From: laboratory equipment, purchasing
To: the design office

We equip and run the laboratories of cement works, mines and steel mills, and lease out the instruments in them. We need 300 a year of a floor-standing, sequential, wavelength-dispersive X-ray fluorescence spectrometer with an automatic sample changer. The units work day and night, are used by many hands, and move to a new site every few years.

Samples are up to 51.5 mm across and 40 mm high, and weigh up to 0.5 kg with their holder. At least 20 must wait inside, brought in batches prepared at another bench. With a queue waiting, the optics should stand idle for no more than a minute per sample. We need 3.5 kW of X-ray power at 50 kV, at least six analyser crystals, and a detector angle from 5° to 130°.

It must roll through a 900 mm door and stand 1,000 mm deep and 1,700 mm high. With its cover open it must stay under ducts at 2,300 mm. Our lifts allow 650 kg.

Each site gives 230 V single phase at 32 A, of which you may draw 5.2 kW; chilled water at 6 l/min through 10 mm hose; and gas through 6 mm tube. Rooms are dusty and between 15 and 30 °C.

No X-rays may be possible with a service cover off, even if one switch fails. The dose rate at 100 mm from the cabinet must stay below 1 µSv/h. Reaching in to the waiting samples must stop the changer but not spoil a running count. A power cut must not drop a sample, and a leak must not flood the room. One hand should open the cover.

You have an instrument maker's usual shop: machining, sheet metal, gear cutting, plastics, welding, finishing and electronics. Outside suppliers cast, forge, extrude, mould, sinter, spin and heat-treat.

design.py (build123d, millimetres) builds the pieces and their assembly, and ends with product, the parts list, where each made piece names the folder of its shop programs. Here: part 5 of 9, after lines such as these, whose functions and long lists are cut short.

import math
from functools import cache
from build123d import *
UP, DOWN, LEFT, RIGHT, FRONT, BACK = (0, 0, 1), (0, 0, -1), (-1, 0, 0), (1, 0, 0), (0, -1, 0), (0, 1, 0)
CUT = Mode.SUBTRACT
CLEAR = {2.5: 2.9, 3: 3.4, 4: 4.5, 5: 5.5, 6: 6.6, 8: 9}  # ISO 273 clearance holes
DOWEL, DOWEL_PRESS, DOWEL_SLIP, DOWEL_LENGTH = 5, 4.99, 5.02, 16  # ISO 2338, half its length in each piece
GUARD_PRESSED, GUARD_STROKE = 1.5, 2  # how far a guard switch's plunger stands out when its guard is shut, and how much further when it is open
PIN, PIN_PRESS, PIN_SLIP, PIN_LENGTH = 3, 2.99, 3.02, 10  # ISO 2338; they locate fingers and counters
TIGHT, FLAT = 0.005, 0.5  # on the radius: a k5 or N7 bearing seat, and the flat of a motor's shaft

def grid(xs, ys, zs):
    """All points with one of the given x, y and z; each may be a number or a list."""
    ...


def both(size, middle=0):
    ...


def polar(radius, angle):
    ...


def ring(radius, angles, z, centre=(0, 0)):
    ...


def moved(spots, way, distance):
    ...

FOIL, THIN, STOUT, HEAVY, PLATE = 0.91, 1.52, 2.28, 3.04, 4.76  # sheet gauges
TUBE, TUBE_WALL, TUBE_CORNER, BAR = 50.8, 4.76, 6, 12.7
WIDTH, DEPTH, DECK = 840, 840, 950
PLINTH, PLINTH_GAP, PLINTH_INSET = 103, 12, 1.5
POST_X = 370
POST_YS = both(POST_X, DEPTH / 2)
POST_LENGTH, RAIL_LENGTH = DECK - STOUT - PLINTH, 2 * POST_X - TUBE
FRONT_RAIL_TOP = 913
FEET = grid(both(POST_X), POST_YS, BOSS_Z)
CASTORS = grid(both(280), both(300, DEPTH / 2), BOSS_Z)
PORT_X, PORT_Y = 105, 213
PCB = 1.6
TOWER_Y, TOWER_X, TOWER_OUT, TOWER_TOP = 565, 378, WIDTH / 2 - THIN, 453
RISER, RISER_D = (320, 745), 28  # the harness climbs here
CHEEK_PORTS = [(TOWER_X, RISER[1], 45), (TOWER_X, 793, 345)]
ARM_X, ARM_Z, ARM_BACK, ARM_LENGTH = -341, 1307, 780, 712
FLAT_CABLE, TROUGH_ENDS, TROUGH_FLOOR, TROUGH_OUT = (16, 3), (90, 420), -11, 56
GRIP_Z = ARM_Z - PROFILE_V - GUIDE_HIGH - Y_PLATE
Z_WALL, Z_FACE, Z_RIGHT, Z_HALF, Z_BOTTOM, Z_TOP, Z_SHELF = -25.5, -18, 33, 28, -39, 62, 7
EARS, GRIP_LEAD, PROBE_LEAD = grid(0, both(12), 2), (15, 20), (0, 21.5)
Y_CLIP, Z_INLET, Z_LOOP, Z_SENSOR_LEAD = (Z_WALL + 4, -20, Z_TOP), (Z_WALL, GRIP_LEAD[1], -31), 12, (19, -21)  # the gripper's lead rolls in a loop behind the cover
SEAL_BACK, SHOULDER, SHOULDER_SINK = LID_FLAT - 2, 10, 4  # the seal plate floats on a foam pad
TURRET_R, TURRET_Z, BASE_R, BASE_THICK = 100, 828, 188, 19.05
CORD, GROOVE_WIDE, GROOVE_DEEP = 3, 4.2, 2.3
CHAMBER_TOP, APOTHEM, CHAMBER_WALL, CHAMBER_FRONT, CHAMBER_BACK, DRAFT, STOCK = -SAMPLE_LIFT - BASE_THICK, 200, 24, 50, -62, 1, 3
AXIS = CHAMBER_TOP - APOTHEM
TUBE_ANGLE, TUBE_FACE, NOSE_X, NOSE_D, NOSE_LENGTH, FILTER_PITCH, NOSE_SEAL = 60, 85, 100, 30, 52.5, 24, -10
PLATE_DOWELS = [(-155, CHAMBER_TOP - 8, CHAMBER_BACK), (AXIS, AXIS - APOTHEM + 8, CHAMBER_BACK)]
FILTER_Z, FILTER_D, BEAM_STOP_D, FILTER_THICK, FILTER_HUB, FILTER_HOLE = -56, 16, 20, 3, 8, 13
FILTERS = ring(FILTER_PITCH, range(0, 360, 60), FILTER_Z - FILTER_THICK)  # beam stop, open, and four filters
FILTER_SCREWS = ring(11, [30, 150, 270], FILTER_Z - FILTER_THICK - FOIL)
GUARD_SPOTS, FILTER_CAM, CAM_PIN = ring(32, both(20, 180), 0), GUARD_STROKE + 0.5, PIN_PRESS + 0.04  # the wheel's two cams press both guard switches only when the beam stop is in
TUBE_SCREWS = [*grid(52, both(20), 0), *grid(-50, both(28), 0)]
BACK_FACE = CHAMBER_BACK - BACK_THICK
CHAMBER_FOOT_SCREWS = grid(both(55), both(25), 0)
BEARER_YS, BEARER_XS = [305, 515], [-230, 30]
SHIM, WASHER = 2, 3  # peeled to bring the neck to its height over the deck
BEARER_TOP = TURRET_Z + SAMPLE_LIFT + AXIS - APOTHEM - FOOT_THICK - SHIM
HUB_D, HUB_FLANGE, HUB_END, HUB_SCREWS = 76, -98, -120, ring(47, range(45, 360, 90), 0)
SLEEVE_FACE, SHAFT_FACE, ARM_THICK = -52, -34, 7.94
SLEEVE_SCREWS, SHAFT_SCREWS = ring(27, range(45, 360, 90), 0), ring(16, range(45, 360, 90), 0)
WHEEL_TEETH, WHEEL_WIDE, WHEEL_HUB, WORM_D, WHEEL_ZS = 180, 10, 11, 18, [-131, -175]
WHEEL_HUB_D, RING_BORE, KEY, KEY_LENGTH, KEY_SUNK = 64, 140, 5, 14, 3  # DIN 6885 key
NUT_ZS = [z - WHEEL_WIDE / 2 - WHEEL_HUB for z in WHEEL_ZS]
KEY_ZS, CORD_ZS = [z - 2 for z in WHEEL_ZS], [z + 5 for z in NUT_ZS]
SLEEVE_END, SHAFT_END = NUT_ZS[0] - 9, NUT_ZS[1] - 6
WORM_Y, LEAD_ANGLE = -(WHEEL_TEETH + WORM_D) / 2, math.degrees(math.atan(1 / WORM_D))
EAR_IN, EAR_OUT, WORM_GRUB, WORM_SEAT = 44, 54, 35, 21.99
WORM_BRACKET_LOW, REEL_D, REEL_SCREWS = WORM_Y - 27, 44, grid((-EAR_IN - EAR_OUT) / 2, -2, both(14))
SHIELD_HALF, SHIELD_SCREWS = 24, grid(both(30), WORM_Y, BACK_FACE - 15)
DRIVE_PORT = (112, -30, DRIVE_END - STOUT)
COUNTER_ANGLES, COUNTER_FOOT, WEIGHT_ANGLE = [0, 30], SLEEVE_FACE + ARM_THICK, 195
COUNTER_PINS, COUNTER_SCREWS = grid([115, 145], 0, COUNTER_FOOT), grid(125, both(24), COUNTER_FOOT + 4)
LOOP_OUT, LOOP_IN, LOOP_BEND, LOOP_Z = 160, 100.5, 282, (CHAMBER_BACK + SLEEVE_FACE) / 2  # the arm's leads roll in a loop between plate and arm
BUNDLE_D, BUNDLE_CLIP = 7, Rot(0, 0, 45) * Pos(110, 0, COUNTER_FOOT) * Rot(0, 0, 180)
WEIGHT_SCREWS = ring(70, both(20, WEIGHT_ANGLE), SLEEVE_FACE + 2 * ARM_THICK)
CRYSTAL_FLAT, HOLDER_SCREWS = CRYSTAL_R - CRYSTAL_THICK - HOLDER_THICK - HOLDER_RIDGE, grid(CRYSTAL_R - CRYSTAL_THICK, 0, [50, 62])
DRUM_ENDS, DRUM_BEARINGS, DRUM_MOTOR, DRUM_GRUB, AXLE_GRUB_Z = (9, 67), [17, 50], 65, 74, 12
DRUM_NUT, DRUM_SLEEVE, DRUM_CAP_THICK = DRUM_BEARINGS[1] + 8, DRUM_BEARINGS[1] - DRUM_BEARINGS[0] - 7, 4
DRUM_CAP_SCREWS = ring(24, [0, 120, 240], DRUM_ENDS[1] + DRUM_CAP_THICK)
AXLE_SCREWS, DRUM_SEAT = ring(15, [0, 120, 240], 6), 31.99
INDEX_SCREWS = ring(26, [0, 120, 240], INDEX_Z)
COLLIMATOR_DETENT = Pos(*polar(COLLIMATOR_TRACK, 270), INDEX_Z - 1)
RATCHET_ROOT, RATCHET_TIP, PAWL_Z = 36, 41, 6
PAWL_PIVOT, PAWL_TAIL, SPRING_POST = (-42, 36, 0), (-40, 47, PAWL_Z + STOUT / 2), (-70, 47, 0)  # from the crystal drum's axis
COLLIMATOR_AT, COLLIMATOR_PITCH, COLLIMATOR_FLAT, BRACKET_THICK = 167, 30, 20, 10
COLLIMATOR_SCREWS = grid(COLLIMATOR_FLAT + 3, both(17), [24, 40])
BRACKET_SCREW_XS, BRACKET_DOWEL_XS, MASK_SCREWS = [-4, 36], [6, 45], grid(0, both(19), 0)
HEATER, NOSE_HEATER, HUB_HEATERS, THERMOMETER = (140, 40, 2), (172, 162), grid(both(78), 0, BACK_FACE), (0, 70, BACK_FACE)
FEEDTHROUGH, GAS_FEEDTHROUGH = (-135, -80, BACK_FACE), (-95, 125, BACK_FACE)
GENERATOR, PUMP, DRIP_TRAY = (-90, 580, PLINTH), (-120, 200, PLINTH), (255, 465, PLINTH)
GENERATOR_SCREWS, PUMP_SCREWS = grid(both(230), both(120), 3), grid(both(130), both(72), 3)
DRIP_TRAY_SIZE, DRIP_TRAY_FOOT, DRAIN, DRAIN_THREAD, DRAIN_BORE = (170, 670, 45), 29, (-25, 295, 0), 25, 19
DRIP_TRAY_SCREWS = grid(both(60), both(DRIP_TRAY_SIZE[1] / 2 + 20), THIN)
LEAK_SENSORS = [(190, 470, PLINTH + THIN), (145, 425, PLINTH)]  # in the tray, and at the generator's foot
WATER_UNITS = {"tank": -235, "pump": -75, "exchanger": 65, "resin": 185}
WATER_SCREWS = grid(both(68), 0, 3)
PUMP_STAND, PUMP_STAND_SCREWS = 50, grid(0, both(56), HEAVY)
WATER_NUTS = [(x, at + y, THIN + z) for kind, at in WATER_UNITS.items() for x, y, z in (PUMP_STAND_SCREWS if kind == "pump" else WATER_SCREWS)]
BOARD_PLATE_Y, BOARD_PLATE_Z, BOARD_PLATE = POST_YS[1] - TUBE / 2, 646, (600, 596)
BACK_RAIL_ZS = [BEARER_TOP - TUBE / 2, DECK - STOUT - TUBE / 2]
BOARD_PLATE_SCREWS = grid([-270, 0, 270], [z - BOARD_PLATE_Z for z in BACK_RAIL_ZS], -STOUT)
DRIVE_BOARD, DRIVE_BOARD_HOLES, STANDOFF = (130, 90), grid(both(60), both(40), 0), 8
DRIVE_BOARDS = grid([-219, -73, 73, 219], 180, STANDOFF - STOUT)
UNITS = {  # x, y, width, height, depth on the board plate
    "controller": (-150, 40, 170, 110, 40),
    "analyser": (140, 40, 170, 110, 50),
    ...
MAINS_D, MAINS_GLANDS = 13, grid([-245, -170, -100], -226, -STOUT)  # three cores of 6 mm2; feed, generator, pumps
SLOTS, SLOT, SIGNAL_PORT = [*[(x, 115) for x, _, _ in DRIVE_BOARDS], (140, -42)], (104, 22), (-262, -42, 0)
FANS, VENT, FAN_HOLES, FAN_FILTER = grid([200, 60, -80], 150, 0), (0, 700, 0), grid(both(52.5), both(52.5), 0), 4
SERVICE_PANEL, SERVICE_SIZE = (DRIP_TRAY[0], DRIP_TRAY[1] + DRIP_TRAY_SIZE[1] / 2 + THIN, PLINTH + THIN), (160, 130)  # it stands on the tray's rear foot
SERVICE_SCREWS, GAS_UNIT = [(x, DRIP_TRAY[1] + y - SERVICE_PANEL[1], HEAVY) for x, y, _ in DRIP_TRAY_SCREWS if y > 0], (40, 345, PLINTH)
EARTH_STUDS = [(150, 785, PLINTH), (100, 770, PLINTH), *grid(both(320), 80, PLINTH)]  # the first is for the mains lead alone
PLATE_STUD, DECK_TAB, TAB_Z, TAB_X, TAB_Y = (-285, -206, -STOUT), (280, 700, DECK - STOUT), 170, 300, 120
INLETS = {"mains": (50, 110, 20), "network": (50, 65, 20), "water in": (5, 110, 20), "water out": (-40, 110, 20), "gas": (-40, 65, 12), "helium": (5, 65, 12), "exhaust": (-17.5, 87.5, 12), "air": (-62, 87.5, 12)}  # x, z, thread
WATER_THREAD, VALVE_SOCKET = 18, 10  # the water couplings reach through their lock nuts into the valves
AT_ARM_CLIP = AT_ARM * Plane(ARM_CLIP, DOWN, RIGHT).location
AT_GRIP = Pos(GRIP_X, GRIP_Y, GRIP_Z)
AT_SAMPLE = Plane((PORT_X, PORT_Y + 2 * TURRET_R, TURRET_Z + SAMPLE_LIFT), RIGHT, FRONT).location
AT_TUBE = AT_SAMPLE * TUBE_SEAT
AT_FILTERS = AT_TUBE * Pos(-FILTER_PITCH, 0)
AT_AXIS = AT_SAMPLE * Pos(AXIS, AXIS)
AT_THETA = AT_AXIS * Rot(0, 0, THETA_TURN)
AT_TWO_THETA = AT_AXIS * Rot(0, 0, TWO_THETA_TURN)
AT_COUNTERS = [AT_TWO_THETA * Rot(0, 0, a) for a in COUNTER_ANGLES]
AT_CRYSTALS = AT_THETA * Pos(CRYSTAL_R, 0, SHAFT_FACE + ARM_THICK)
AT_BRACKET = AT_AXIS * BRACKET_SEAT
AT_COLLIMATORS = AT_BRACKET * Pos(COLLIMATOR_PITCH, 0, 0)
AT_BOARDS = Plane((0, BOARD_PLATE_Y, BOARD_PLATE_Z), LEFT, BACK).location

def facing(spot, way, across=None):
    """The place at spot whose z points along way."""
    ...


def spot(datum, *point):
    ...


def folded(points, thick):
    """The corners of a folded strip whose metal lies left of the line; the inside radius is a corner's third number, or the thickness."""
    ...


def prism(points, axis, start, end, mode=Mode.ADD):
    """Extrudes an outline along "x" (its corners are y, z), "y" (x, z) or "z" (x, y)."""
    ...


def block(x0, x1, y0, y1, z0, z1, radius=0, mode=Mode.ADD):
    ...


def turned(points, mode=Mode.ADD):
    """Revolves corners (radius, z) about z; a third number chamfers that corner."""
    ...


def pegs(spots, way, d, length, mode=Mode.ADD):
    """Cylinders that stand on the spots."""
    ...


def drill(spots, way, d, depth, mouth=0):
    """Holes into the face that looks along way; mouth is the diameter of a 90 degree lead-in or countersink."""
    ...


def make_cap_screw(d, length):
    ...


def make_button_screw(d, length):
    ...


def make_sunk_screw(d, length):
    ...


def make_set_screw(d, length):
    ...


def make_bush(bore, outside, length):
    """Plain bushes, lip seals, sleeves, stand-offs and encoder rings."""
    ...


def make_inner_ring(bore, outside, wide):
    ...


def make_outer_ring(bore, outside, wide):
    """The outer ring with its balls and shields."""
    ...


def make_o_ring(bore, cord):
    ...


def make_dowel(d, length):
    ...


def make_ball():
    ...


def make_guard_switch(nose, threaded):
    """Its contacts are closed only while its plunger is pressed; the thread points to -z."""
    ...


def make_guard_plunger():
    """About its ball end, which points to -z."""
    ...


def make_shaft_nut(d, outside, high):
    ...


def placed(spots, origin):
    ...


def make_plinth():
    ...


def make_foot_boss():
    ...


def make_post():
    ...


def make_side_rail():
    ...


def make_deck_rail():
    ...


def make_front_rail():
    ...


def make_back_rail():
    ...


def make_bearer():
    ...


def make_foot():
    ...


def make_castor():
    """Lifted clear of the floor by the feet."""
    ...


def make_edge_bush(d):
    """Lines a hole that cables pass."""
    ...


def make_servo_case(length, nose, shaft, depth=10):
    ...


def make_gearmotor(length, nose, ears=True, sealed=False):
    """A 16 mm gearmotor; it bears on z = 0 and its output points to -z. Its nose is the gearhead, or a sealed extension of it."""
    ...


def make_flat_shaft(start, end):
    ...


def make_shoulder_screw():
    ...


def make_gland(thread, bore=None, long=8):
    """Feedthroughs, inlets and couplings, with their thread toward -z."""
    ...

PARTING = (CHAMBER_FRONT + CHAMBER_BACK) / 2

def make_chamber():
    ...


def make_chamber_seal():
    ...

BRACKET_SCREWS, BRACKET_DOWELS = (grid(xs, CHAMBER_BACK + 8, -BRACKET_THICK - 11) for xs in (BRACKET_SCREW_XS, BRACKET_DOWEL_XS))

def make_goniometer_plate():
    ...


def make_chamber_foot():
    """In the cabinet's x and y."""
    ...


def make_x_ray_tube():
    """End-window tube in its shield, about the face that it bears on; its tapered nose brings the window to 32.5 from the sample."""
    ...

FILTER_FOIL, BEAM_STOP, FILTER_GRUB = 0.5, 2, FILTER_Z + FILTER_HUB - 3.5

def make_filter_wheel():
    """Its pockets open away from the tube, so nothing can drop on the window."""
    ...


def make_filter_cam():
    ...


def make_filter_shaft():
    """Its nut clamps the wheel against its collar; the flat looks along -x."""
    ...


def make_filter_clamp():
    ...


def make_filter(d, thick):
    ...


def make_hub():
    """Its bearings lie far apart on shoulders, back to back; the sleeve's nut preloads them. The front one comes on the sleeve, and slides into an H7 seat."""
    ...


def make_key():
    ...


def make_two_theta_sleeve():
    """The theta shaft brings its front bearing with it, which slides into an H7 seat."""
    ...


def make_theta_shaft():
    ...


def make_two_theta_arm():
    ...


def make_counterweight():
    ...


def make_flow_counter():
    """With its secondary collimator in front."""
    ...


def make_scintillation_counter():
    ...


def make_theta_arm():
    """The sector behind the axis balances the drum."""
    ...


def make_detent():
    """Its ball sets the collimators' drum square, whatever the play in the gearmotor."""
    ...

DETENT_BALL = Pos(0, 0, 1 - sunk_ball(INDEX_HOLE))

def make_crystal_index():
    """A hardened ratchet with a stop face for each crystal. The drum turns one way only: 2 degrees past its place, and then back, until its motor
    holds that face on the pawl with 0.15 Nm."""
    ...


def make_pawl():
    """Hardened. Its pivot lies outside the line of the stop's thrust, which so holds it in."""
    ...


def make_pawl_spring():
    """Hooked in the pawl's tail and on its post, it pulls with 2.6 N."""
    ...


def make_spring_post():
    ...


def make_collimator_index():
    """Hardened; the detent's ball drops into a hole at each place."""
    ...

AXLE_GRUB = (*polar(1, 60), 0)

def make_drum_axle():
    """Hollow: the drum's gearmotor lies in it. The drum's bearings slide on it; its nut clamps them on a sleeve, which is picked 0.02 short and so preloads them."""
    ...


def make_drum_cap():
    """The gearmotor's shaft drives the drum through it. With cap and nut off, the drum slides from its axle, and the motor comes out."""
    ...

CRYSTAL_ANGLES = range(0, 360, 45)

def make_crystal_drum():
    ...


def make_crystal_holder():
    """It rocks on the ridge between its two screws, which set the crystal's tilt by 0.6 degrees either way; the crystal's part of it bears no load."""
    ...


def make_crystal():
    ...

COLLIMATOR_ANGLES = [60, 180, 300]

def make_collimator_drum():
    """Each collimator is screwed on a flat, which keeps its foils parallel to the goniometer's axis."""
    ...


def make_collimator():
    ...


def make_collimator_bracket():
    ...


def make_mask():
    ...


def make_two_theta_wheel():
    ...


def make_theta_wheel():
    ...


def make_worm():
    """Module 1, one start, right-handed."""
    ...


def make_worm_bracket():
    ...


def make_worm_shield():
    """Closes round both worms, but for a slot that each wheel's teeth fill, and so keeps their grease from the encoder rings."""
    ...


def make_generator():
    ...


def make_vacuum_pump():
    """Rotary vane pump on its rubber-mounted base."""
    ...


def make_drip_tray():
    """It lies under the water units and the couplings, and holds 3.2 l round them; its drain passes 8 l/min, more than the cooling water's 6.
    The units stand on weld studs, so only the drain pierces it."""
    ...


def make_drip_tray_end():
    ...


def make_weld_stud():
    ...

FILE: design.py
def make_pump_stand():
    """Holds the pump above the tray's rim."""
    foot, half, top = PUMP_STAND_SCREWS[1][1] + 10, 42, PUMP_STAND - HEAVY
    with BuildPart() as stand:
        prism(folded([(-foot, 0), (HEAVY - half, 0), (HEAVY - half, top), (half - HEAVY, top), (half - HEAVY, 0), (foot, 0)], HEAVY), "x", *both(76))
        drill(PUMP_STAND_SCREWS, UP, CLEAR[5], HEAVY)
        drill([(x, y, PUMP_STAND) for x, y, _ in WATER_SCREWS], UP, 5, HEAVY)
    return stand.part


def make_water_valve(coil):
    """Screwed on its coupling, so that no hose lies before it; about its socket's mouth. The one without a coil is a check valve."""
    with BuildPart() as valve:
        turned([(0, 0), (13, 0, 1), (13, 40, 2), (6, 40), (6, 50), (0, 50)])
        if coil:
            block(*both(14), 8, 48, 12, 38, 3)
        drill([(0, 0, 0)], DOWN, 20, VALVE_SOCKET)
        drill([(0, 0, 0)], DOWN, 10, 50)
    return valve.part


@cache
def make_leak_sensor():
    with BuildPart() as sensor:
        block(*both(8), *both(12), 0, 10, 2)
    return sensor.part


def make_water_unit(kind):
    with BuildPart() as unit:
        block(*both(76), *both(20), 0, 3, 4)
        if kind == "tank":
            block(*both(58), *both(90), 0, 200, 15)
            pegs([(0, -40, 200)], UP, 50, 15)
        elif kind == "pump":
            block(*both(40), *both(40), 0, 30, 4)
            pegs([(0, -55, 70)], BACK, 100, 120)
        elif kind == "gas":
            block(*both(55), *both(40), 0, 150, 4)
            pegs([(-20, -40, 100)], FRONT, 40, 22)
        elif kind == "exchanger":
            block(*both(50), *both(38), 0, 200, 18)
        else:
            turned([(0, 0), (45, 0), (45, 170), (55, 170), (55, 200, 5), (0, 200)])
        drill(WATER_SCREWS, UP, CLEAR[5], 3)
    return unit.part


def make_service_panel():
    wide, high = SERVICE_SIZE
    with BuildPart() as plate:
        prism(folded([(0, high), (0, 0), (DRIP_TRAY_FOOT - THIN, 0)], HEAVY), "x", *both(wide / 2))
        drill(SERVICE_SCREWS, UP, CLEAR[5], HEAVY)
        for x, z, size in INLETS.values():
            drill([(x, HEAVY, z)], BACK, size + 0.5, HEAVY)
    return plate.part


def at_inlet(name):
    x, z, _ = INLETS[name]
    return Pos(SERVICE_PANEL) * facing((x, HEAVY, z), BACK)


def at_valve(name):
    x, z, _ = INLETS[name]
    return Pos(SERVICE_PANEL) * facing((x, HEAVY - WATER_THREAD + VALVE_SOCKET, z), FRONT, RIGHT)


def unit_screws(name):
    x, y, _, high, _ = UNITS[name]
    return grid(x, both(high / 2 + 6, y), 2)


def make_board_plate():
    with BuildPart() as plate:
        block(*both(BOARD_PLATE[0] / 2), *both(BOARD_PLATE[1] / 2), -STOUT, 0, 6)
        drill(BOARD_PLATE_SCREWS, DOWN, CLEAR[5], STOUT)
        drill([PLATE_STUD], DOWN, 5, STOUT)
        drill([(x, y, 0) for name in UNITS for x, y, _ in unit_screws(name)], UP, 4, STOUT)
        drill([(x, y, 0) for board in DRIVE_BOARDS for x, y, _ in placed(DRIVE_BOARD_HOLES, board)], UP, 4.2, STOUT)
        with BuildSketch():
            with Locations(*SLOTS):
                SlotOverall(*SLOT)
        extrude(amount=-STOUT, mode=CUT)  # lets the harness through
        drill([SIGNAL_PORT], UP, RISER_D, STOUT)
        drill(MAINS_GLANDS, DOWN, 20.5, STOUT)
    return plate.part


@cache
def make_edge_strip():
    long, wide = SLOT
    with BuildPart() as strip:
        with BuildSketch():
            SlotOverall(long + 3, wide + 3)
        extrude(amount=1)
        with BuildSketch():
            SlotOverall(long, wide)
        extrude(amount=-STOUT - 1)
        with BuildSketch():
            SlotOverall(long - 2, wide - 2)
        extrude(amount=STOUT + 1, both=True, mode=CUT)
    return strip.part


def make_electric_unit(name):
    x, y, wide, high, deep = UNITS[name]
    with BuildPart() as unit:
        block(*both(wide / 2, x), *both(high / 2, y), 0, deep, 2)
        block(*both(9, x), *both(high / 2 + 12, y), 0, 2, 2)
        if name == "breaker":
            block(*both(wide / 2, x), *both(22.5, y), deep, deep + 6, 2)
        drill(unit_screws(name), UP, CLEAR[4], 2)
    return unit.part


@cache
def make_drive_board():
    with BuildPart() as board:
        block(*both(DRIVE_BOARD[0] / 2), *both(DRIVE_BOARD[1] / 2), 0, PCB, 2)
        drill(moved(DRIVE_BOARD_HOLES, UP, PCB), UP, 3.2, PCB)
    return board.part

@cache
def make_fan():
    """It blows toward its struts, into the cabinet, and draws its air through the filter."""
    with BuildPart() as fan:
        block(*both(60), *both(60), -25, 0, 6)
        drill([(0, 0, 0)], UP, 114, 25)
        pegs([(0, 0, 0)], DOWN, 44, 25)
        block(*both(58), *both(3), -25, -21)
        block(*both(3), *both(58), -25, -21)
        drill(FAN_HOLES, UP, 4, 25)
    return fan.part


@cache
def make_fan_filter():
    with BuildPart() as mat:  # its frame and mat are one
        block(*both(60), *both(60), -FAN_FILTER, 0, 6)
        drill(FAN_HOLES, UP, CLEAR[4], FAN_FILTER)
    return mat.part


@cache
def make_nut(d, across, high):
    with BuildPart() as nut:
        prism([polar(across / math.sqrt(3), a) for a in range(0, 360, 60)], "z", 0, high)
        drill([(0, 0, high)], UP, d, high)
    return nut.part


@cache
def make_earth_tab():
    with BuildPart() as tab:
        prism(folded([(-8, 0), (0.8, 0), (0.8, 10)], 0.8), "x", *both(3.15))
        block(*both(6), -16, -2, 0, 0.8, 1)
    return tab.part


@cache
def make_earth_stud():
    with BuildPart() as stud:
        turned([(0, -7), (2.5, -7, 0.5), (2.5, 0), (5.5, 0), (5.5, 2), (2.5, 2), (2.5, 12, 0.5), (0, 12)])
        prism([polar(4.6, a) for a in range(0, 360, 60)], "z", 2, 6)
        block(*both(2.5), 0, 16, 1, 2)
    return stud.part


@cache
def make_weld_nut():
    with BuildPart() as nut:
        turned([(2.5, -3), (5.2, -3), (5.2, 0), (3.2, 0), (3.2, 2.2), (2.5, 2.2)])
    return nut.part


@cache
def make_insert(d, length):
    with BuildPart() as insert:
        turned([(d / 2, -length), (d / 2 + 0.5, -length), (d / 2 + 0.5, 0), (d / 2, 0)])
    return insert.part


# Lists for the product

PITCH = {2.5: 0.45, 3: 0.5, 4: 0.7, 5: 0.8, 6: 1, 8: 1.25, 12: 1.75, 16: 1, 20: 1.5}


def thread(spots, way, d, start, end, male=False, pitch=None):
    """The threads of a bought part, from start to end behind each spot."""
    return [{"male": male, "d": d, "pitch": pitch or PITCH[d], "from": a, "to": b} for a, b in zip(moved(spots, way, -start), moved(spots, way, -end))]


def copies(name, first, last):
    return [f"{name}-{k}" for k in range(first, last + 1)]


def put(names, way, travel):
    return {"put": names, "from": way, "travel": travel}


def joint(name, kind, on, place, span=None, **more):
    """A joint along the z of a place; the body that it moves has its name."""
    return {"name": name, "type": kind, "on": on, "moves": name, "at": place.position, "axis": Plane(place).z_dir, **({"range": span} if span else {}), **more}


def lead(d, finish, *stops):
    """A cable through points on the frame; a name among them puts those that follow on that body."""
    body, points = "frame", []
    for stop in stops:
        if isinstance(stop, str):
            body = stop
        else:
            points.append((body, Vector(stop)))
    runs = [b - a for (_, a), (_, b) in zip(points, points[1:])]
    ways = [(a + b).normalized() for a, b in zip(runs[:1] + runs, runs + runs[-1:])]
    return {"d": d, "finish": finish, "through": [[body, point, way] for (body, point), way in zip(points, ways)]}


BLACK_LEAD, GREY_LEAD, BLUE_LEAD, YELLOW_LEAD, EARTH_LEAD = "black rubber", "grey plastic", "#2a55c0 plastic", "yellow plastic", "#7ab82a plastic"
FROM_CONTROLLER = [(190, 790, 741), (190, 785, 758), (190, 764, 761), (215, 735, 785)]
IN_CHAMBER = [spot(AT_AXIS, *FEEDTHROUGH[:2], z) for z in (BACK_FACE + 8, CHAMBER_BACK - 4)]


def to_arm(aside, across, up):
    """From the feedthrough round the rolling loop, aside of its middle, then up and through the arm's clip, across and up from its centre."""
    outer, inner = LOOP_OUT + aside, LOOP_IN - aside
    bend = [spot(Rot(0, 0, LOOP_BEND), *p) for p in ring((outer - inner) / 2, range(0, 181, 45), LOOP_Z, ((outer + inner) / 2, 0))]
    fixed = [*ring(LOOP_OUT + aside / 2, [215], LOOP_Z - 1), *ring(outer, range(222, LOOP_BEND, 15), LOOP_Z), *bend]
    rising = [*ring(inner, [98, 82], LOOP_Z), *ring(inner, [69], SLEEVE_FACE + 2), *ring(inner, [57], COUNTER_FOOT + 4 + up / 2)]
    clipped = [spot(BUNDLE_CLIP, 6 + BUNDLE_D / 2 + across, y, 2 + BUNDLE_D / 2 + up) for y in both(6)]
    return [*IN_CHAMBER, *[spot(AT_AXIS, *p) for p in fixed], "two theta", *[spot(AT_TWO_THETA, *p) for p in rising + clipped]]


def from_board(board, socket):
    """From a drive board's socket through the slot below it."""
    x = DRIVE_BOARDS[board][0] - 24 + 22 * socket
    return [spot(AT_BOARDS, x, y, z) for y, z in ((143, STANDOFF), (140, 25), (120, 22), (115, -1), (115, -25))]


def riser(aside):
    """Through the deck and into the right cheek."""
    x, y = RISER[0], RISER[1] + aside
    return [(x - 8, y - 4, DECK - 70), (x, y, DECK), (x + 20, y, DECK + CHEEK_PORTS[0][2] - 8), (TOWER_X, y, DECK + CHEEK_PORTS[0][2]), (TOWER_X + 22, y, DECK + 75), (TOWER_X + 24, y, DECK + 130)]


def to_encoder(board, socket):
    """The branch of a motor's cable that goes to its encoder socket."""
    x = DRIVE_BOARDS[board][0] - 27 + 22 * socket
    return [spot(AT_BOARDS, x, y, z) for y, z in ((218, STANDOFF), (210, 27), (150, 28))] + from_board(board, socket)[2:3]


TO_GANTRY, FROM_GANTRY = (255, 722, 820), (-178.5, 786.5, 1275)  # where the X axis's cable gathers its leads, and parts them again


def to_z_unit(x, ahead):
    """Along the support's channel, down through the arm's clip, ahead of its centre, then as a flat cable that rolls on the trough, tied at mid travel."""
    low, high = ARM_Z + TROUGH_FLOOR + FLAT_CABLE[1] / 2, GRIP_Z + Z_TOP + 2 + FLAT_CABLE[1] / 2
    side, y, z = spot(AT_ARM_CLIP, 6 + FLAT_CABLE[0] / 2 - ahead, 0, 2 + FLAT_CABLE[1] / 2)
    channel = [(x + 20, 745, 1372), (x - 26, 740, 1383), (x - 47, 715, 1362), (x - 47, 680, 1340), (x - 47, 650, 1340), (x - 47, 440, 1340), (x - 47, 415 - 2 * ahead, 1342), (x - 45, 392 - 2 * ahead, 1364)]
    falling = [(side - 17, y + 41, 1384), (side - 1, y + 24, 1372), (side, y + 7, 1348), (side, y, z + 8), (side, y, z), (side, y + 0.5, z - 5)]
    tied = [(x - 10 - ahead, y + 7, 1303), (x - 2, 356, 1300), (x, 370, low), (x, 380, low), (x, 400, low)]
    loop = [(x, 640, low), (x, 660, low), (x, 660 + (high - low) / 2, (low + high) / 2), "y", (x, 660, high), (x, 642, high)]
    return ["x", FROM_GANTRY, (-188, 786, 1292), (-203, 775, 1308), (-211, 755, 1338), *channel, *falling, *tied, *loop]


def z_loop():
    """Through the Z frame, over a bend that rolls down half the stroke, and into the gripper."""
    x, y = GRIP_LEAD
    fixed, top = x - 2 * Z_LOOP, 38
    rising = [(Z_WALL - 12, Z_INLET[2]), (Z_WALL, Z_INLET[2]), (Z_FACE, Z_INLET[2]), (fixed, Z_INLET[2] + 10), (fixed, 0), (fixed, top), (x - Z_LOOP, top + Z_LOOP), (x, top)]
    return [*[spot(AT_GRIP, a, y, z) for a, z in rising], "z", *[spot(AT_GRIP, x, y, z) for z in (-30, -42, -56)]]


def to_drives(x, y):
    """Through the bush of the drive cover."""
    return [spot(AT_AXIS, DRIVE_PORT[0] + x - aside, DRIVE_PORT[1] + y, DRIVE_PORT[2] + z) for aside, z in ((25, -70), (0, -20), (0, 10))]


TO_PLATE = [  # inside it, round the worm wheels to the two heaters and the temperature sensor
    [(112, -15, -150), (105, 0, -110), (90, 0, BACK_FACE - HEATER[2])],
    [(112, 10, -150), (100, 40, -115), (50, 80, -104), (-45, 82, -102), (-74, 60, -96), (-80, 50, BACK_FACE - HEATER[2])],
    [(114, 5, -150), (98, 35, -115), (50, 65, -110), (12, 70, -109), (*THERMOMETER[:2], BACK_FACE - 14)],
]


def on_wheel(body, z):
    """From the reel round the wheel's hub."""
    radius = WHEEL_HUB_D / 2 + 0.5
    return [*[spot(AT_AXIS, -radius, y, z) for y in (WORM_BRACKET_LOW - 14, -60, -10)], body, *[spot(AT_AXIS, *polar(radius, a), z) for a in range(180, 90, -17)]]


if __name__ == "__main__":
    assembly = Compound(children=[
        # Frame
        Pos(0, 0, PLINTH) * make_plinth(),  # Plinth-1
        *[Pos(p) * make_foot_boss() for p in FEET + CASTORS],  # Foot boss
        *[Pos(x, y, PLINTH + POST_LENGTH / 2) * Rot(0, 0, turn) * make_post() for (x, y, _), turn in zip(FEET, (180, 90, 270, 0))],  # Post
        *[facing((x, DEPTH / 2, BEARER_TOP - TUBE / 2), FRONT, RIGHT) * make_side_rail() for x in both(POST_X)],  # Side rail
        *[facing((0, y, BEARER_TOP - TUBE / 2), RIGHT, BACK) * make_bearer() for y in BEARER_YS],  # Bearer
        *[facing((0, POST_YS[1], z), RIGHT, BACK) * make_back_rail() for z in BACK_RAIL_ZS],  # Back rail
        *[facing((x, DEPTH / 2, DECK - STOUT - TUBE / 2), FRONT, RIGHT) * make_deck_rail() for x in both(POST_X)],  # Deck rail
        facing((0, POST_YS[0], FRONT_RAIL_TOP - TUBE / 2), RIGHT, BACK) * make_front_rail(),  # Front rail-1
        *[Pos(p) * make_foot() for p in FEET],  # Foot
        *[Pos(p) * make_castor() for p in CASTORS],  # Castor
        # Services
        Pos(GENERATOR) * make_generator(),  # Generator-1
        *[Pos(GENERATOR) * facing(p, UP) * make_cap_screw(5, 8) for p in GENERATOR_SCREWS],  # Cap screw M5x8
        Pos(PUMP) * make_vacuum_pump(),  # Vacuum pump-1
        *[Pos(PUMP) * facing(p, UP) * make_cap_screw(5, 8) for p in PUMP_SCREWS],  # Cap screw M5x8
        Pos(DRIP_TRAY) * make_drip_tray(),  # Drip tray-1
        *[Pos(DRIP_TRAY) * Rot(0, 0, turn) * make_drip_tray_end() for turn in (0, 180)],  # Drip tray end
        *[Pos(DRIP_TRAY) * Pos(x, y, THIN) * make_weld_stud() for x, y, _ in WATER_NUTS],  # Weld stud
        *[Pos(DRIP_TRAY) * facing(p, UP) * make_cap_screw(5, 8) for p in DRIP_TRAY_SCREWS if p[1] < 0],  # Cap screw M5x8
        Pos(DRIP_TRAY) * facing(DRAIN, DOWN) * make_gland(DRAIN_THREAD, DRAIN_BORE),  # Drain coupling-1
        Pos(DRIP_TRAY) * Pos(DRAIN) * Pos(0, 0, THIN) * make_nut(DRAIN_THREAD, 30, 4),  # Lock nut M25-1
        *[Pos(p) * make_leak_sensor() for p in LEAK_SENSORS],  # Leak sensor
        Pos(DRIP_TRAY) * Pos(0, WATER_UNITS["tank"], THIN) * make_water_unit("tank"),  # Water tank-1
        Pos(DRIP_TRAY) * Pos(0, WATER_UNITS["pump"], THIN) * make_pump_stand(),  # Pump stand-1
        Pos(DRIP_TRAY) * Pos(0, WATER_UNITS["pump"], THIN + PUMP_STAND) * make_water_unit("pump"),  # Water pump-1
        *[Pos(DRIP_TRAY) * Pos(0, WATER_UNITS["pump"], THIN + PUMP_STAND) * facing(p, UP) * make_cap_screw(5, 8) for p in WATER_SCREWS],  # Cap screw M5x8
        Pos(DRIP_TRAY) * Pos(0, WATER_UNITS["exchanger"], THIN) * make_water_unit("exchanger"),  # Heat exchanger-1
        Pos(DRIP_TRAY) * Pos(0, WATER_UNITS["resin"], THIN) * make_water_unit("resin"),  # Resin cartridge-1
        *[Pos(DRIP_TRAY) * Pos(p) * make_nut(5, 8, 4.7) for p in WATER_NUTS],  # Nut M5
        Pos(GAS_UNIT) * make_water_unit("gas"),  # Gas unit-1
        *[Pos(GAS_UNIT) * facing(p, UP) * make_cap_screw(5, 8) for p in WATER_SCREWS],  # Cap screw M5x8
        *[Pos(p) * make_earth_stud() for p in EARTH_STUDS[:2]],  # Earth stud
        *[Pos(p) * make_earth_stud() for p in EARTH_STUDS[2:]],  # Earth stud
        Pos(SERVICE_PANEL) * make_service_panel(),  # Service panel-1
        *[Pos(SERVICE_PANEL) * facing(p, UP) * make_cap_screw(5, 10) for p in SERVICE_SCREWS],  # Cap screw M5x10
        at_inlet("mains") * make_gland(20, MAINS_D + 0.4),  # Mains gland-1
        at_inlet("network") * make_gland(20),  # Network socket-1
        *[at_inlet(name) * make_gland(20, long=WATER_THREAD) for name in ("water in", "water out")],  # Water coupling
        *[at_inlet(name) * make_gland(12) for name in INLETS if INLETS[name][2] == 12],  # Gas coupling
        *[at_inlet(name) * Pos(0, 0, -HEAVY - 4) * make_nut(20, 24, 4) for name in INLETS if INLETS[name][2] == 20],  # Lock nut M20
        *[at_inlet(name) * Pos(0, 0, -HEAVY - 4) * make_nut(12, 15, 4) for name in INLETS if INLETS[name][2] == 12],  # Lock nut M12
        at_valve("water in") * make_water_valve(True),  # Water valve-1
        at_valve("water out") * make_water_valve(False),  # Check valve-1
        AT_BOARDS * make_board_plate(),  # Board plate-1
        AT_BOARDS * facing(PLATE_STUD, DOWN, RIGHT) * make_earth_stud(),  # Earth stud-5
        *[AT_BOARDS * Pos(x, y, -STOUT) * make_bush(3, 4.2, STANDOFF) for board in DRIVE_BOARDS for x, y, _ in placed(DRIVE_BOARD_HOLES, board)],  # Stand-off
        *[AT_BOARDS * Pos(p) * make_drive_board() for p in DRIVE_BOARDS],  # Drive board
        *[AT_BOARDS * Pos(board) * facing(p, UP) * make_button_screw(3, 6) for board in DRIVE_BOARDS for p in moved(DRIVE_BOARD_HOLES, UP, PCB)],  # Button screw M3x6
        AT_BOARDS * make_electric_unit("controller"),  # Controller-1
        AT_BOARDS * make_electric_unit("analyser"),  # Pulse analyser-1
        AT_BOARDS * make_electric_unit("supply"),  # Power supply-1
        AT_BOARDS * make_electric_unit("breaker"),  # Breaker-1
        AT_BOARDS * make_electric_unit("contactor"),  # Contactor-1
        AT_BOARDS * Pos(UNITS["second contactor"][0] - UNITS["contactor"][0], 0) * make_electric_unit("contactor"),  # Contactor-2
        AT_BOARDS * make_electric_unit("filter"),  # Mains filter-1
        AT_BOARDS * make_electric_unit("relay"),  # Safety relay-1
        AT_BOARDS * make_electric_unit("branch"),  # Branch breaker-1
        *[AT_BOARDS * facing(p, UP) * make_cap_screw(4, 6) for name in UNITS for p in unit_screws(name)],  # Cap screw M4x6
        *[AT_BOARDS * Pos(p) * make_edge_strip() for p in SLOTS],  # Edge strip
        AT_BOARDS * Pos(SIGNAL_PORT) * make_edge_bush(RISER_D),  # Edge bush 28-1
        *[AT_BOARDS * facing(p, DOWN) * make_gland(20, MAINS_D + 0.4) for p in MAINS_GLANDS],  # Mains gland
        *[AT_BOARDS * Pos(x, y) * make_nut(20, 24, 4) for x, y, _ in MAINS_GLANDS],  # Lock nut M20
        *[AT_BOARDS * facing(p, DOWN) * make_button_screw(5, 8) for p in BOARD_PLATE_SCREWS],  # Button screw M5x8
        # Optical chamber
        AT_SAMPLE * make_chamber(),  # Chamber-1
        Pos(0, 0, BEARER_TOP + SHIM) * make_chamber_foot(),  # Chamber foot-1
        *[Pos(PORT_X + AXIS, PORT_Y + 2 * TURRET_R - PARTING, BEARER_TOP + SHIM) * facing(p, DOWN) * make_sunk_screw(8, 25) for p in CHAMBER_FOOT_SCREWS],  # Countersunk screw M8x25
        AT_FILTERS * make_filter_wheel(),  # Filter wheel-1
        *[AT_FILTERS * Pos(p) * make_filter(FILTER_D, FILTER_FOIL) for p in FILTERS[2:]],  # Filter
        AT_FILTERS * Pos(FILTERS[0]) * make_filter(BEAM_STOP_D, BEAM_STOP),  # Beam stop-1
        AT_FILTERS * make_filter_clamp(),  # Filter clamp-1
        *[AT_FILTERS * facing(p, DOWN) * make_button_screw(3, 4) for p in FILTER_SCREWS],  # Button screw M3x4
        *[AT_FILTERS * Pos(p) * make_filter_cam() for p in moved(GUARD_SPOTS, UP, FILTER_Z)],  # Filter cam
        *[AT_FILTERS * Pos(p) * make_guard_switch(-FILTER_Z - FILTER_CAM - GUARD_PRESSED, 10) for p in GUARD_SPOTS],  # Beam stop switch
        *[AT_FILTERS * Pos(p) * make_guard_plunger() for p in moved(GUARD_SPOTS, UP, FILTER_Z + FILTER_CAM)],  # Beam stop switch ball
        AT_FILTERS * make_gearmotor(60, -FILTER_Z - FILTER_HUB - 1, sealed=True),  # Filter motor-1
        AT_FILTERS * make_filter_shaft(),  # Filter motor shaft-1
        AT_FILTERS * facing((0, 0, FILTER_Z - FILTER_THICK), DOWN) * make_nut(3, 5.5, 2.4),  # Nut M3-1
        AT_FILTERS * Pos(0, 0, NOSE_SEAL) * make_o_ring(5.5, 1.5),  # O-ring 5.5x1.5-1
        *[AT_FILTERS * facing(p, UP) * make_cap_screw(3, 8) for p in EARS],  # Cap screw M3x8
        AT_FILTERS * facing((FLAT - 5.5, 0, FILTER_GRUB), LEFT) * make_set_screw(3, 4),  # Set screw M3x4-1
        AT_TUBE * make_x_ray_tube(),  # X-ray tube-1
        AT_TUBE * Pos(0, 0, NOSE_SEAL) * make_o_ring(27, 2),  # O-ring 27x2-1
        *[AT_TUBE * facing(p, UP) * make_cap_screw(5, 16) for p in moved(TUBE_SCREWS, UP, 8)],  # Cap screw M5x16
        AT_SAMPLE * Pos(0, 0, CHAMBER_BACK + GROOVE_DEEP - CORD / 2) * make_chamber_seal(),  # Chamber seal-1
        *[AT_SAMPLE * Pos(p) * make_dowel(DOWEL, DOWEL_LENGTH) for p in moved(PLATE_DOWELS, DOWN, DOWEL_LENGTH / 2)],  # Dowel 5x16
        # Goniometer
        AT_SAMPLE * make_goniometer_plate(),  # Goniometer plate-1
        AT_AXIS * make_hub(),  # Hub-1
        AT_AXIS * Pos(0, 0, -72.65) * make_o_ring(73, 2),  # O-ring 73x2-1
        AT_AXIS * Pos(0, 0, CHAMBER_BACK - 21) * make_bush(40, 52, 7),  # Lip seal 40x52x7-1
        AT_AXIS * Pos(0, 0, HUB_END) * make_inner_ring(35, 55, 10),  # Bearing 6907 inner ring-1
        AT_AXIS * Pos(0, 0, HUB_END) * make_outer_ring(35, 55, 10),  # Bearing 6907 outer ring-1
        AT_AXIS * Pos(0, 0, CHAMBER_BACK - 12) * make_inner_ring(40, 62, 12),  # Bearing 6908 inner ring-1
        AT_AXIS * Pos(0, 0, CHAMBER_BACK - 12) * make_outer_ring(40, 62, 12),  # Bearing 6908 outer ring-1
        *[AT_AXIS * facing(p, DOWN) * make_cap_screw(6, 20) for p in moved(HUB_SCREWS, UP, HUB_FLANGE + 7)],  # Cap screw M6x20
        AT_TWO_THETA * make_two_theta_arm(),  # Two theta arm-1
        *[at * Pos(p) * make_dowel(PIN, PIN_LENGTH) for at in AT_COUNTERS for p in moved(COUNTER_PINS, DOWN, PIN_LENGTH / 2)],  # Dowel 3x10
        AT_COUNTERS[0] * make_flow_counter(),  # Flow counter-1
        AT_COUNTERS[1] * make_scintillation_counter(),  # Scintillation counter-1
        *[at * facing(p, UP) * make_cap_screw(4, 10) for at in AT_COUNTERS for p in COUNTER_SCREWS],  # Cap screw M4x10
        AT_TWO_THETA * make_counterweight(),  # Counterweight-1
        *[AT_TWO_THETA * facing(p, UP) * make_sunk_screw(4, 14) for p in WEIGHT_SCREWS],  # Countersunk screw M4x14
        AT_AXIS * make_two_theta_sleeve(),  # Two theta sleeve-1
        AT_AXIS * Pos(0, 0, SLEEVE_FACE - 13) * make_bush(17, 26, 5),  # Lip seal 17x26x5-1
        AT_AXIS * Pos(0, 0, SLEEVE_END) * make_inner_ring(15, 28, 7),  # Bearing 6902 inner ring-1
        AT_AXIS * Pos(0, 0, SLEEVE_END) * make_outer_ring(15, 28, 7),  # Bearing 6902 outer ring-1
        AT_AXIS * Pos(0, 0, SLEEVE_FACE - 7) * make_inner_ring(17, 30, 7),  # Bearing 6903 inner ring-1
        AT_AXIS * Pos(0, 0, SLEEVE_FACE - 7) * make_outer_ring(17, 30, 7),  # Bearing 6903 outer ring-1
        *[AT_TWO_THETA * facing(p, UP) * make_sunk_screw(4, 14) for p in moved(SLEEVE_SCREWS, UP, SLEEVE_FACE + ARM_THICK)],  # Countersunk screw M4x14
        AT_AXIS * make_theta_shaft(),  # Theta shaft-1
        AT_THETA * make_theta_arm(),  # Theta arm-1
        *[AT_THETA * facing(p, UP) * make_sunk_screw(4, 14) for p in moved(SHAFT_SCREWS, UP, SHAFT_FACE + ARM_THICK)],  # Countersunk screw M4x14
        AT_CRYSTALS * Pos(PAWL_PIVOT) * make_bush(5.1, 8, PAWL_Z),  # Pawl spacer-1
        AT_CRYSTALS * make_pawl(),  # Pawl-1
        AT_CRYSTALS * Pos(PAWL_PIVOT) * Pos(0, 0, SHOULDER - 1.5) * make_bush(5.1, 10, 1.5),  # Pawl washer-1
        AT_CRYSTALS * Pos(PAWL_PIVOT) * Pos(0, 0, SHOULDER) * make_shoulder_screw(),  # Shoulder screw-1
        AT_CRYSTALS * Pos(SPRING_POST) * make_spring_post(),  # Spring post-1
        AT_CRYSTALS * facing(PAWL_TAIL, LEFT) * make_pawl_spring(),  # Pawl spring-1
        AT_CRYSTALS * make_drum_axle(),  # Drum axle-1
        *[AT_CRYSTALS * facing(p, UP) * make_cap_screw(3, 10) for p in moved(AXLE_SCREWS, DOWN, 3)],  # Cap screw M3x10
        AT_CRYSTALS * facing((0, 0, DRUM_MOTOR), DOWN, RIGHT) * make_gearmotor(60, 0, False),  # Drum motor-1
        AT_CRYSTALS * facing((0, 0, DRUM_MOTOR), DOWN, RIGHT) * make_flat_shaft(-11.5, 8),  # Drum motor shaft-1
        *[AT_CRYSTALS * facing(p, AXLE_GRUB) * make_set_screw(3, 4) for p in ring(12, [60], AXLE_GRUB_Z)],  # Set screw M3x4
        AT_CRYSTALS * Pos(0, 0, DRUM_BEARINGS[0]) * make_inner_ring(20, 32, 7),  # Bearing 6804 inner ring-1
        AT_CRYSTALS * Pos(0, 0, DRUM_BEARINGS[0]) * make_outer_ring(20, 32, 7),  # Bearing 6804 outer ring-1
        AT_CRYSTALS * Pos(0, 0, DRUM_BEARINGS[0] + 7) * make_bush(20.1, 23, DRUM_SLEEVE),  # Distance sleeve 20-1
        AT_CRYSTALS * Pos(0, 0, DRUM_BEARINGS[1]) * make_inner_ring(20, 32, 7),  # Bearing 6804 inner ring-2
        AT_CRYSTALS * Pos(0, 0, DRUM_BEARINGS[1]) * make_outer_ring(20, 32, 7),  # Bearing 6804 outer ring-2
        AT_CRYSTALS * make_crystal_drum(),  # Crystal drum-1
        AT_CRYSTALS * make_crystal_index(),  # Crystal index-1
        *[AT_CRYSTALS * facing(p, DOWN) * make_sunk_screw(3, 8) for p in INDEX_SCREWS],  # Countersunk screw M3x8
        AT_CRYSTALS * Pos(0, 0, DRUM_NUT - 1) * make_bush(20.1, 23, 1),  # Distance ring 20-1
        AT_CRYSTALS * Pos(0, 0, DRUM_NUT) * make_shaft_nut(20, 32, 6),  # Shaft nut M20-1
        AT_CRYSTALS * make_drum_cap(),  # Drum cap-1
        *[AT_CRYSTALS * facing(p, UP) * make_cap_screw(3, 10) for p in DRUM_CAP_SCREWS],  # Cap screw M3x10
        AT_CRYSTALS * facing((6.5 - FLAT, 0, DRUM_GRUB), RIGHT) * make_set_screw(3, 5),  # Set screw M3x5-1
        *[AT_CRYSTALS * Rot(0, 0, a) * make_crystal_holder() for a in CRYSTAL_ANGLES],  # Crystal holder
        *[AT_CRYSTALS * Rot(0, 0, a) * facing(p, RIGHT) * make_cap_screw(3, 10) for a in CRYSTAL_ANGLES for p in HOLDER_SCREWS],  # Cap screw M3x10
        *[AT_CRYSTALS * Rot(0, 0, a) * make_crystal() for a in CRYSTAL_ANGLES],  # Crystal
        AT_BRACKET * make_collimator_bracket(),  # Collimator bracket-1
        AT_BRACKET * Pos(0, 0, -BRACKET_THICK) * make_mask(),  # Mask-1
        *[AT_BRACKET * facing(p, DOWN) * make_button_screw(3, 6) for p in moved(MASK_SCREWS, DOWN, BRACKET_THICK + FOIL)],  # Button screw M3x6
        AT_COLLIMATORS * make_drum_axle(),  # Drum axle-2
        *[AT_COLLIMATORS * facing(p, UP) * make_cap_screw(3, 10) for p in moved(AXLE_SCREWS, DOWN, 3)],  # Cap screw M3x10
        AT_COLLIMATORS * facing((0, 0, DRUM_MOTOR), DOWN, RIGHT) * make_gearmotor(60, 0, False),  # Drum motor-2
        AT_COLLIMATORS * facing((0, 0, DRUM_MOTOR), DOWN, RIGHT) * make_flat_shaft(-11.5, 8),  # Drum motor shaft-2
        *[AT_COLLIMATORS * facing(p, AXLE_GRUB) * make_set_screw(3, 4) for p in ring(12, [60], AXLE_GRUB_Z)],  # Set screw M3x4
        AT_COLLIMATORS * Pos(0, 0, DRUM_BEARINGS[0]) * make_inner_ring(20, 32, 7),  # Bearing 6804 inner ring-3
        AT_COLLIMATORS * Pos(0, 0, DRUM_BEARINGS[0]) * make_outer_ring(20, 32, 7),  # Bearing 6804 outer ring-3
        AT_COLLIMATORS * Pos(0, 0, DRUM_BEARINGS[0] + 7) * make_bush(20.1, 23, DRUM_SLEEVE),  # Distance sleeve 20-2
        AT_COLLIMATORS * Pos(0, 0, DRUM_BEARINGS[1]) * make_inner_ring(20, 32, 7),  # Bearing 6804 inner ring-4
        AT_COLLIMATORS * Pos(0, 0, DRUM_BEARINGS[1]) * make_outer_ring(20, 32, 7),  # Bearing 6804 outer ring-4
        AT_COLLIMATORS * make_collimator_drum(),  # Collimator drum-1
        AT_COLLIMATORS * make_collimator_index(),  # Collimator index-1

        *[AT_COLLIMATORS * facing(p, DOWN) * make_sunk_screw(3, 8) for p in INDEX_SCREWS],  # Countersunk screw M3x8
        AT_COLLIMATORS * Pos(0, 0, DRUM_NUT - 1) * make_bush(20.1, 23, 1),  # Distance ring 20-2
        AT_COLLIMATORS * Pos(0, 0, DRUM_NUT) * make_shaft_nut(20, 32, 6),  # Shaft nut M20-2
        AT_COLLIMATORS * make_drum_cap(),  # Drum cap-2
        *[AT_COLLIMATORS * facing(p, UP) * make_cap_screw(3, 10) for p in DRUM_CAP_SCREWS],  # Cap screw M3x10
        AT_COLLIMATORS * COLLIMATOR_DETENT * make_detent(),  # Detent-1
        AT_COLLIMATORS * COLLIMATOR_DETENT * DETENT_BALL * make_ball(),  # Detent ball-1
        AT_COLLIMATORS * facing((6.5 - FLAT, 0, DRUM_GRUB), RIGHT) * make_set_screw(3, 5),  # Set screw M3x5-2
        *[AT_COLLIMATORS * Rot(0, 0, a) * make_collimator() for a in COLLIMATOR_ANGLES],  # Collimator
        *[AT_COLLIMATORS * Rot(0, 0, a) * facing(p, RIGHT) * make_cap_screw(3, 8) for a in COLLIMATOR_ANGLES for p in COLLIMATOR_SCREWS],  # Cap screw M3x8
        *[AT_BRACKET * facing(p, FRONT) * make_dowel(DOWEL, DOWEL_LENGTH) for p in BRACKET_DOWELS],  # Dowel 5x16
        *[AT_BRACKET * facing(p, BACK) * make_cap_screw(5, 16) for p in BRACKET_SCREWS],  # Cap screw M5x16
        AT_AXIS * Pos(0, 0, WHEEL_ZS[0] + WHEEL_WIDE / 2) * make_bush(35.1, 41, HUB_END - WHEEL_ZS[0] - WHEEL_WIDE / 2),  # Distance ring 35-1
        AT_AXIS * Pos(17.5, 0, KEY_ZS[0]) * make_key(),  # Key-1
        AT_AXIS * Pos(0, 0, WHEEL_ZS[0]) * make_two_theta_wheel(),  # Two theta wheel-1
        AT_AXIS * Pos(0, 0, NUT_ZS[0] - 8) * make_shaft_nut(35, 52, 8),  # Shaft nut M35-1
        AT_AXIS * Pos(0, 0, WHEEL_ZS[0] - WHEEL_WIDE / 2 - 1) * make_bush(RING_BORE, 168, 1),  # Encoder ring-1
        AT_AXIS * Pos(0, 0, WHEEL_ZS[1] + WHEEL_WIDE / 2) * make_bush(15.1, 19, SLEEVE_END - WHEEL_ZS[1] - WHEEL_WIDE / 2),  # Distance ring 15-1
        AT_AXIS * Pos(7.5, 0, KEY_ZS[1]) * make_key(),  # Key-2
        AT_AXIS * Pos(0, 0, WHEEL_ZS[1]) * make_theta_wheel(),  # Theta wheel-1
        AT_AXIS * Pos(0, 0, NUT_ZS[1] - 5) * make_shaft_nut(15, 25, 5),  # Shaft nut M15-1
        AT_AXIS * Pos(0, 0, WHEEL_ZS[1] - WHEEL_WIDE / 2 - 1) * make_bush(RING_BORE, 168, 1),  # Encoder ring-2
        *[AT_AXIS * facing(p, BACK) * make_button_screw(3, 6) for p in grid(0, WHEEL_HUB_D / 2, CORD_ZS)],  # Button screw M3x6
        AT_AXIS * make_worm_bracket(),  # Worm bracket-1
        AT_AXIS * make_worm_shield(),  # Worm shield-1
        *[AT_AXIS * facing(p, DOWN) * make_cap_screw(3, 10) for p in SHIELD_SCREWS],  # Cap screw M3x10
        AT_AXIS * facing((0, WORM_Y, WHEEL_ZS[0]), RIGHT, BACK) * make_worm(),  # Worm-1
        AT_AXIS * facing((-EAR_OUT, WORM_Y, WHEEL_ZS[0]), RIGHT, BACK) * make_inner_ring(10, 22, 6),  # Bearing 6900 inner ring-1
        AT_AXIS * facing((-EAR_OUT, WORM_Y, WHEEL_ZS[0]), RIGHT, BACK) * make_outer_ring(10, 22, 6),  # Bearing 6900 outer ring-1
        AT_AXIS * facing((EAR_OUT - 6, WORM_Y, WHEEL_ZS[0]), RIGHT, BACK) * make_inner_ring(10, 22, 6),  # Bearing 6900 inner ring-2
        AT_AXIS * facing((EAR_OUT - 6, WORM_Y, WHEEL_ZS[0]), RIGHT, BACK) * make_outer_ring(10, 22, 6),  # Bearing 6900 outer ring-2
        AT_AXIS * facing((EAR_OUT, WORM_Y, WHEEL_ZS[0]), RIGHT, BACK) * make_servo_case(85, 0, 5),  # Worm servo-1
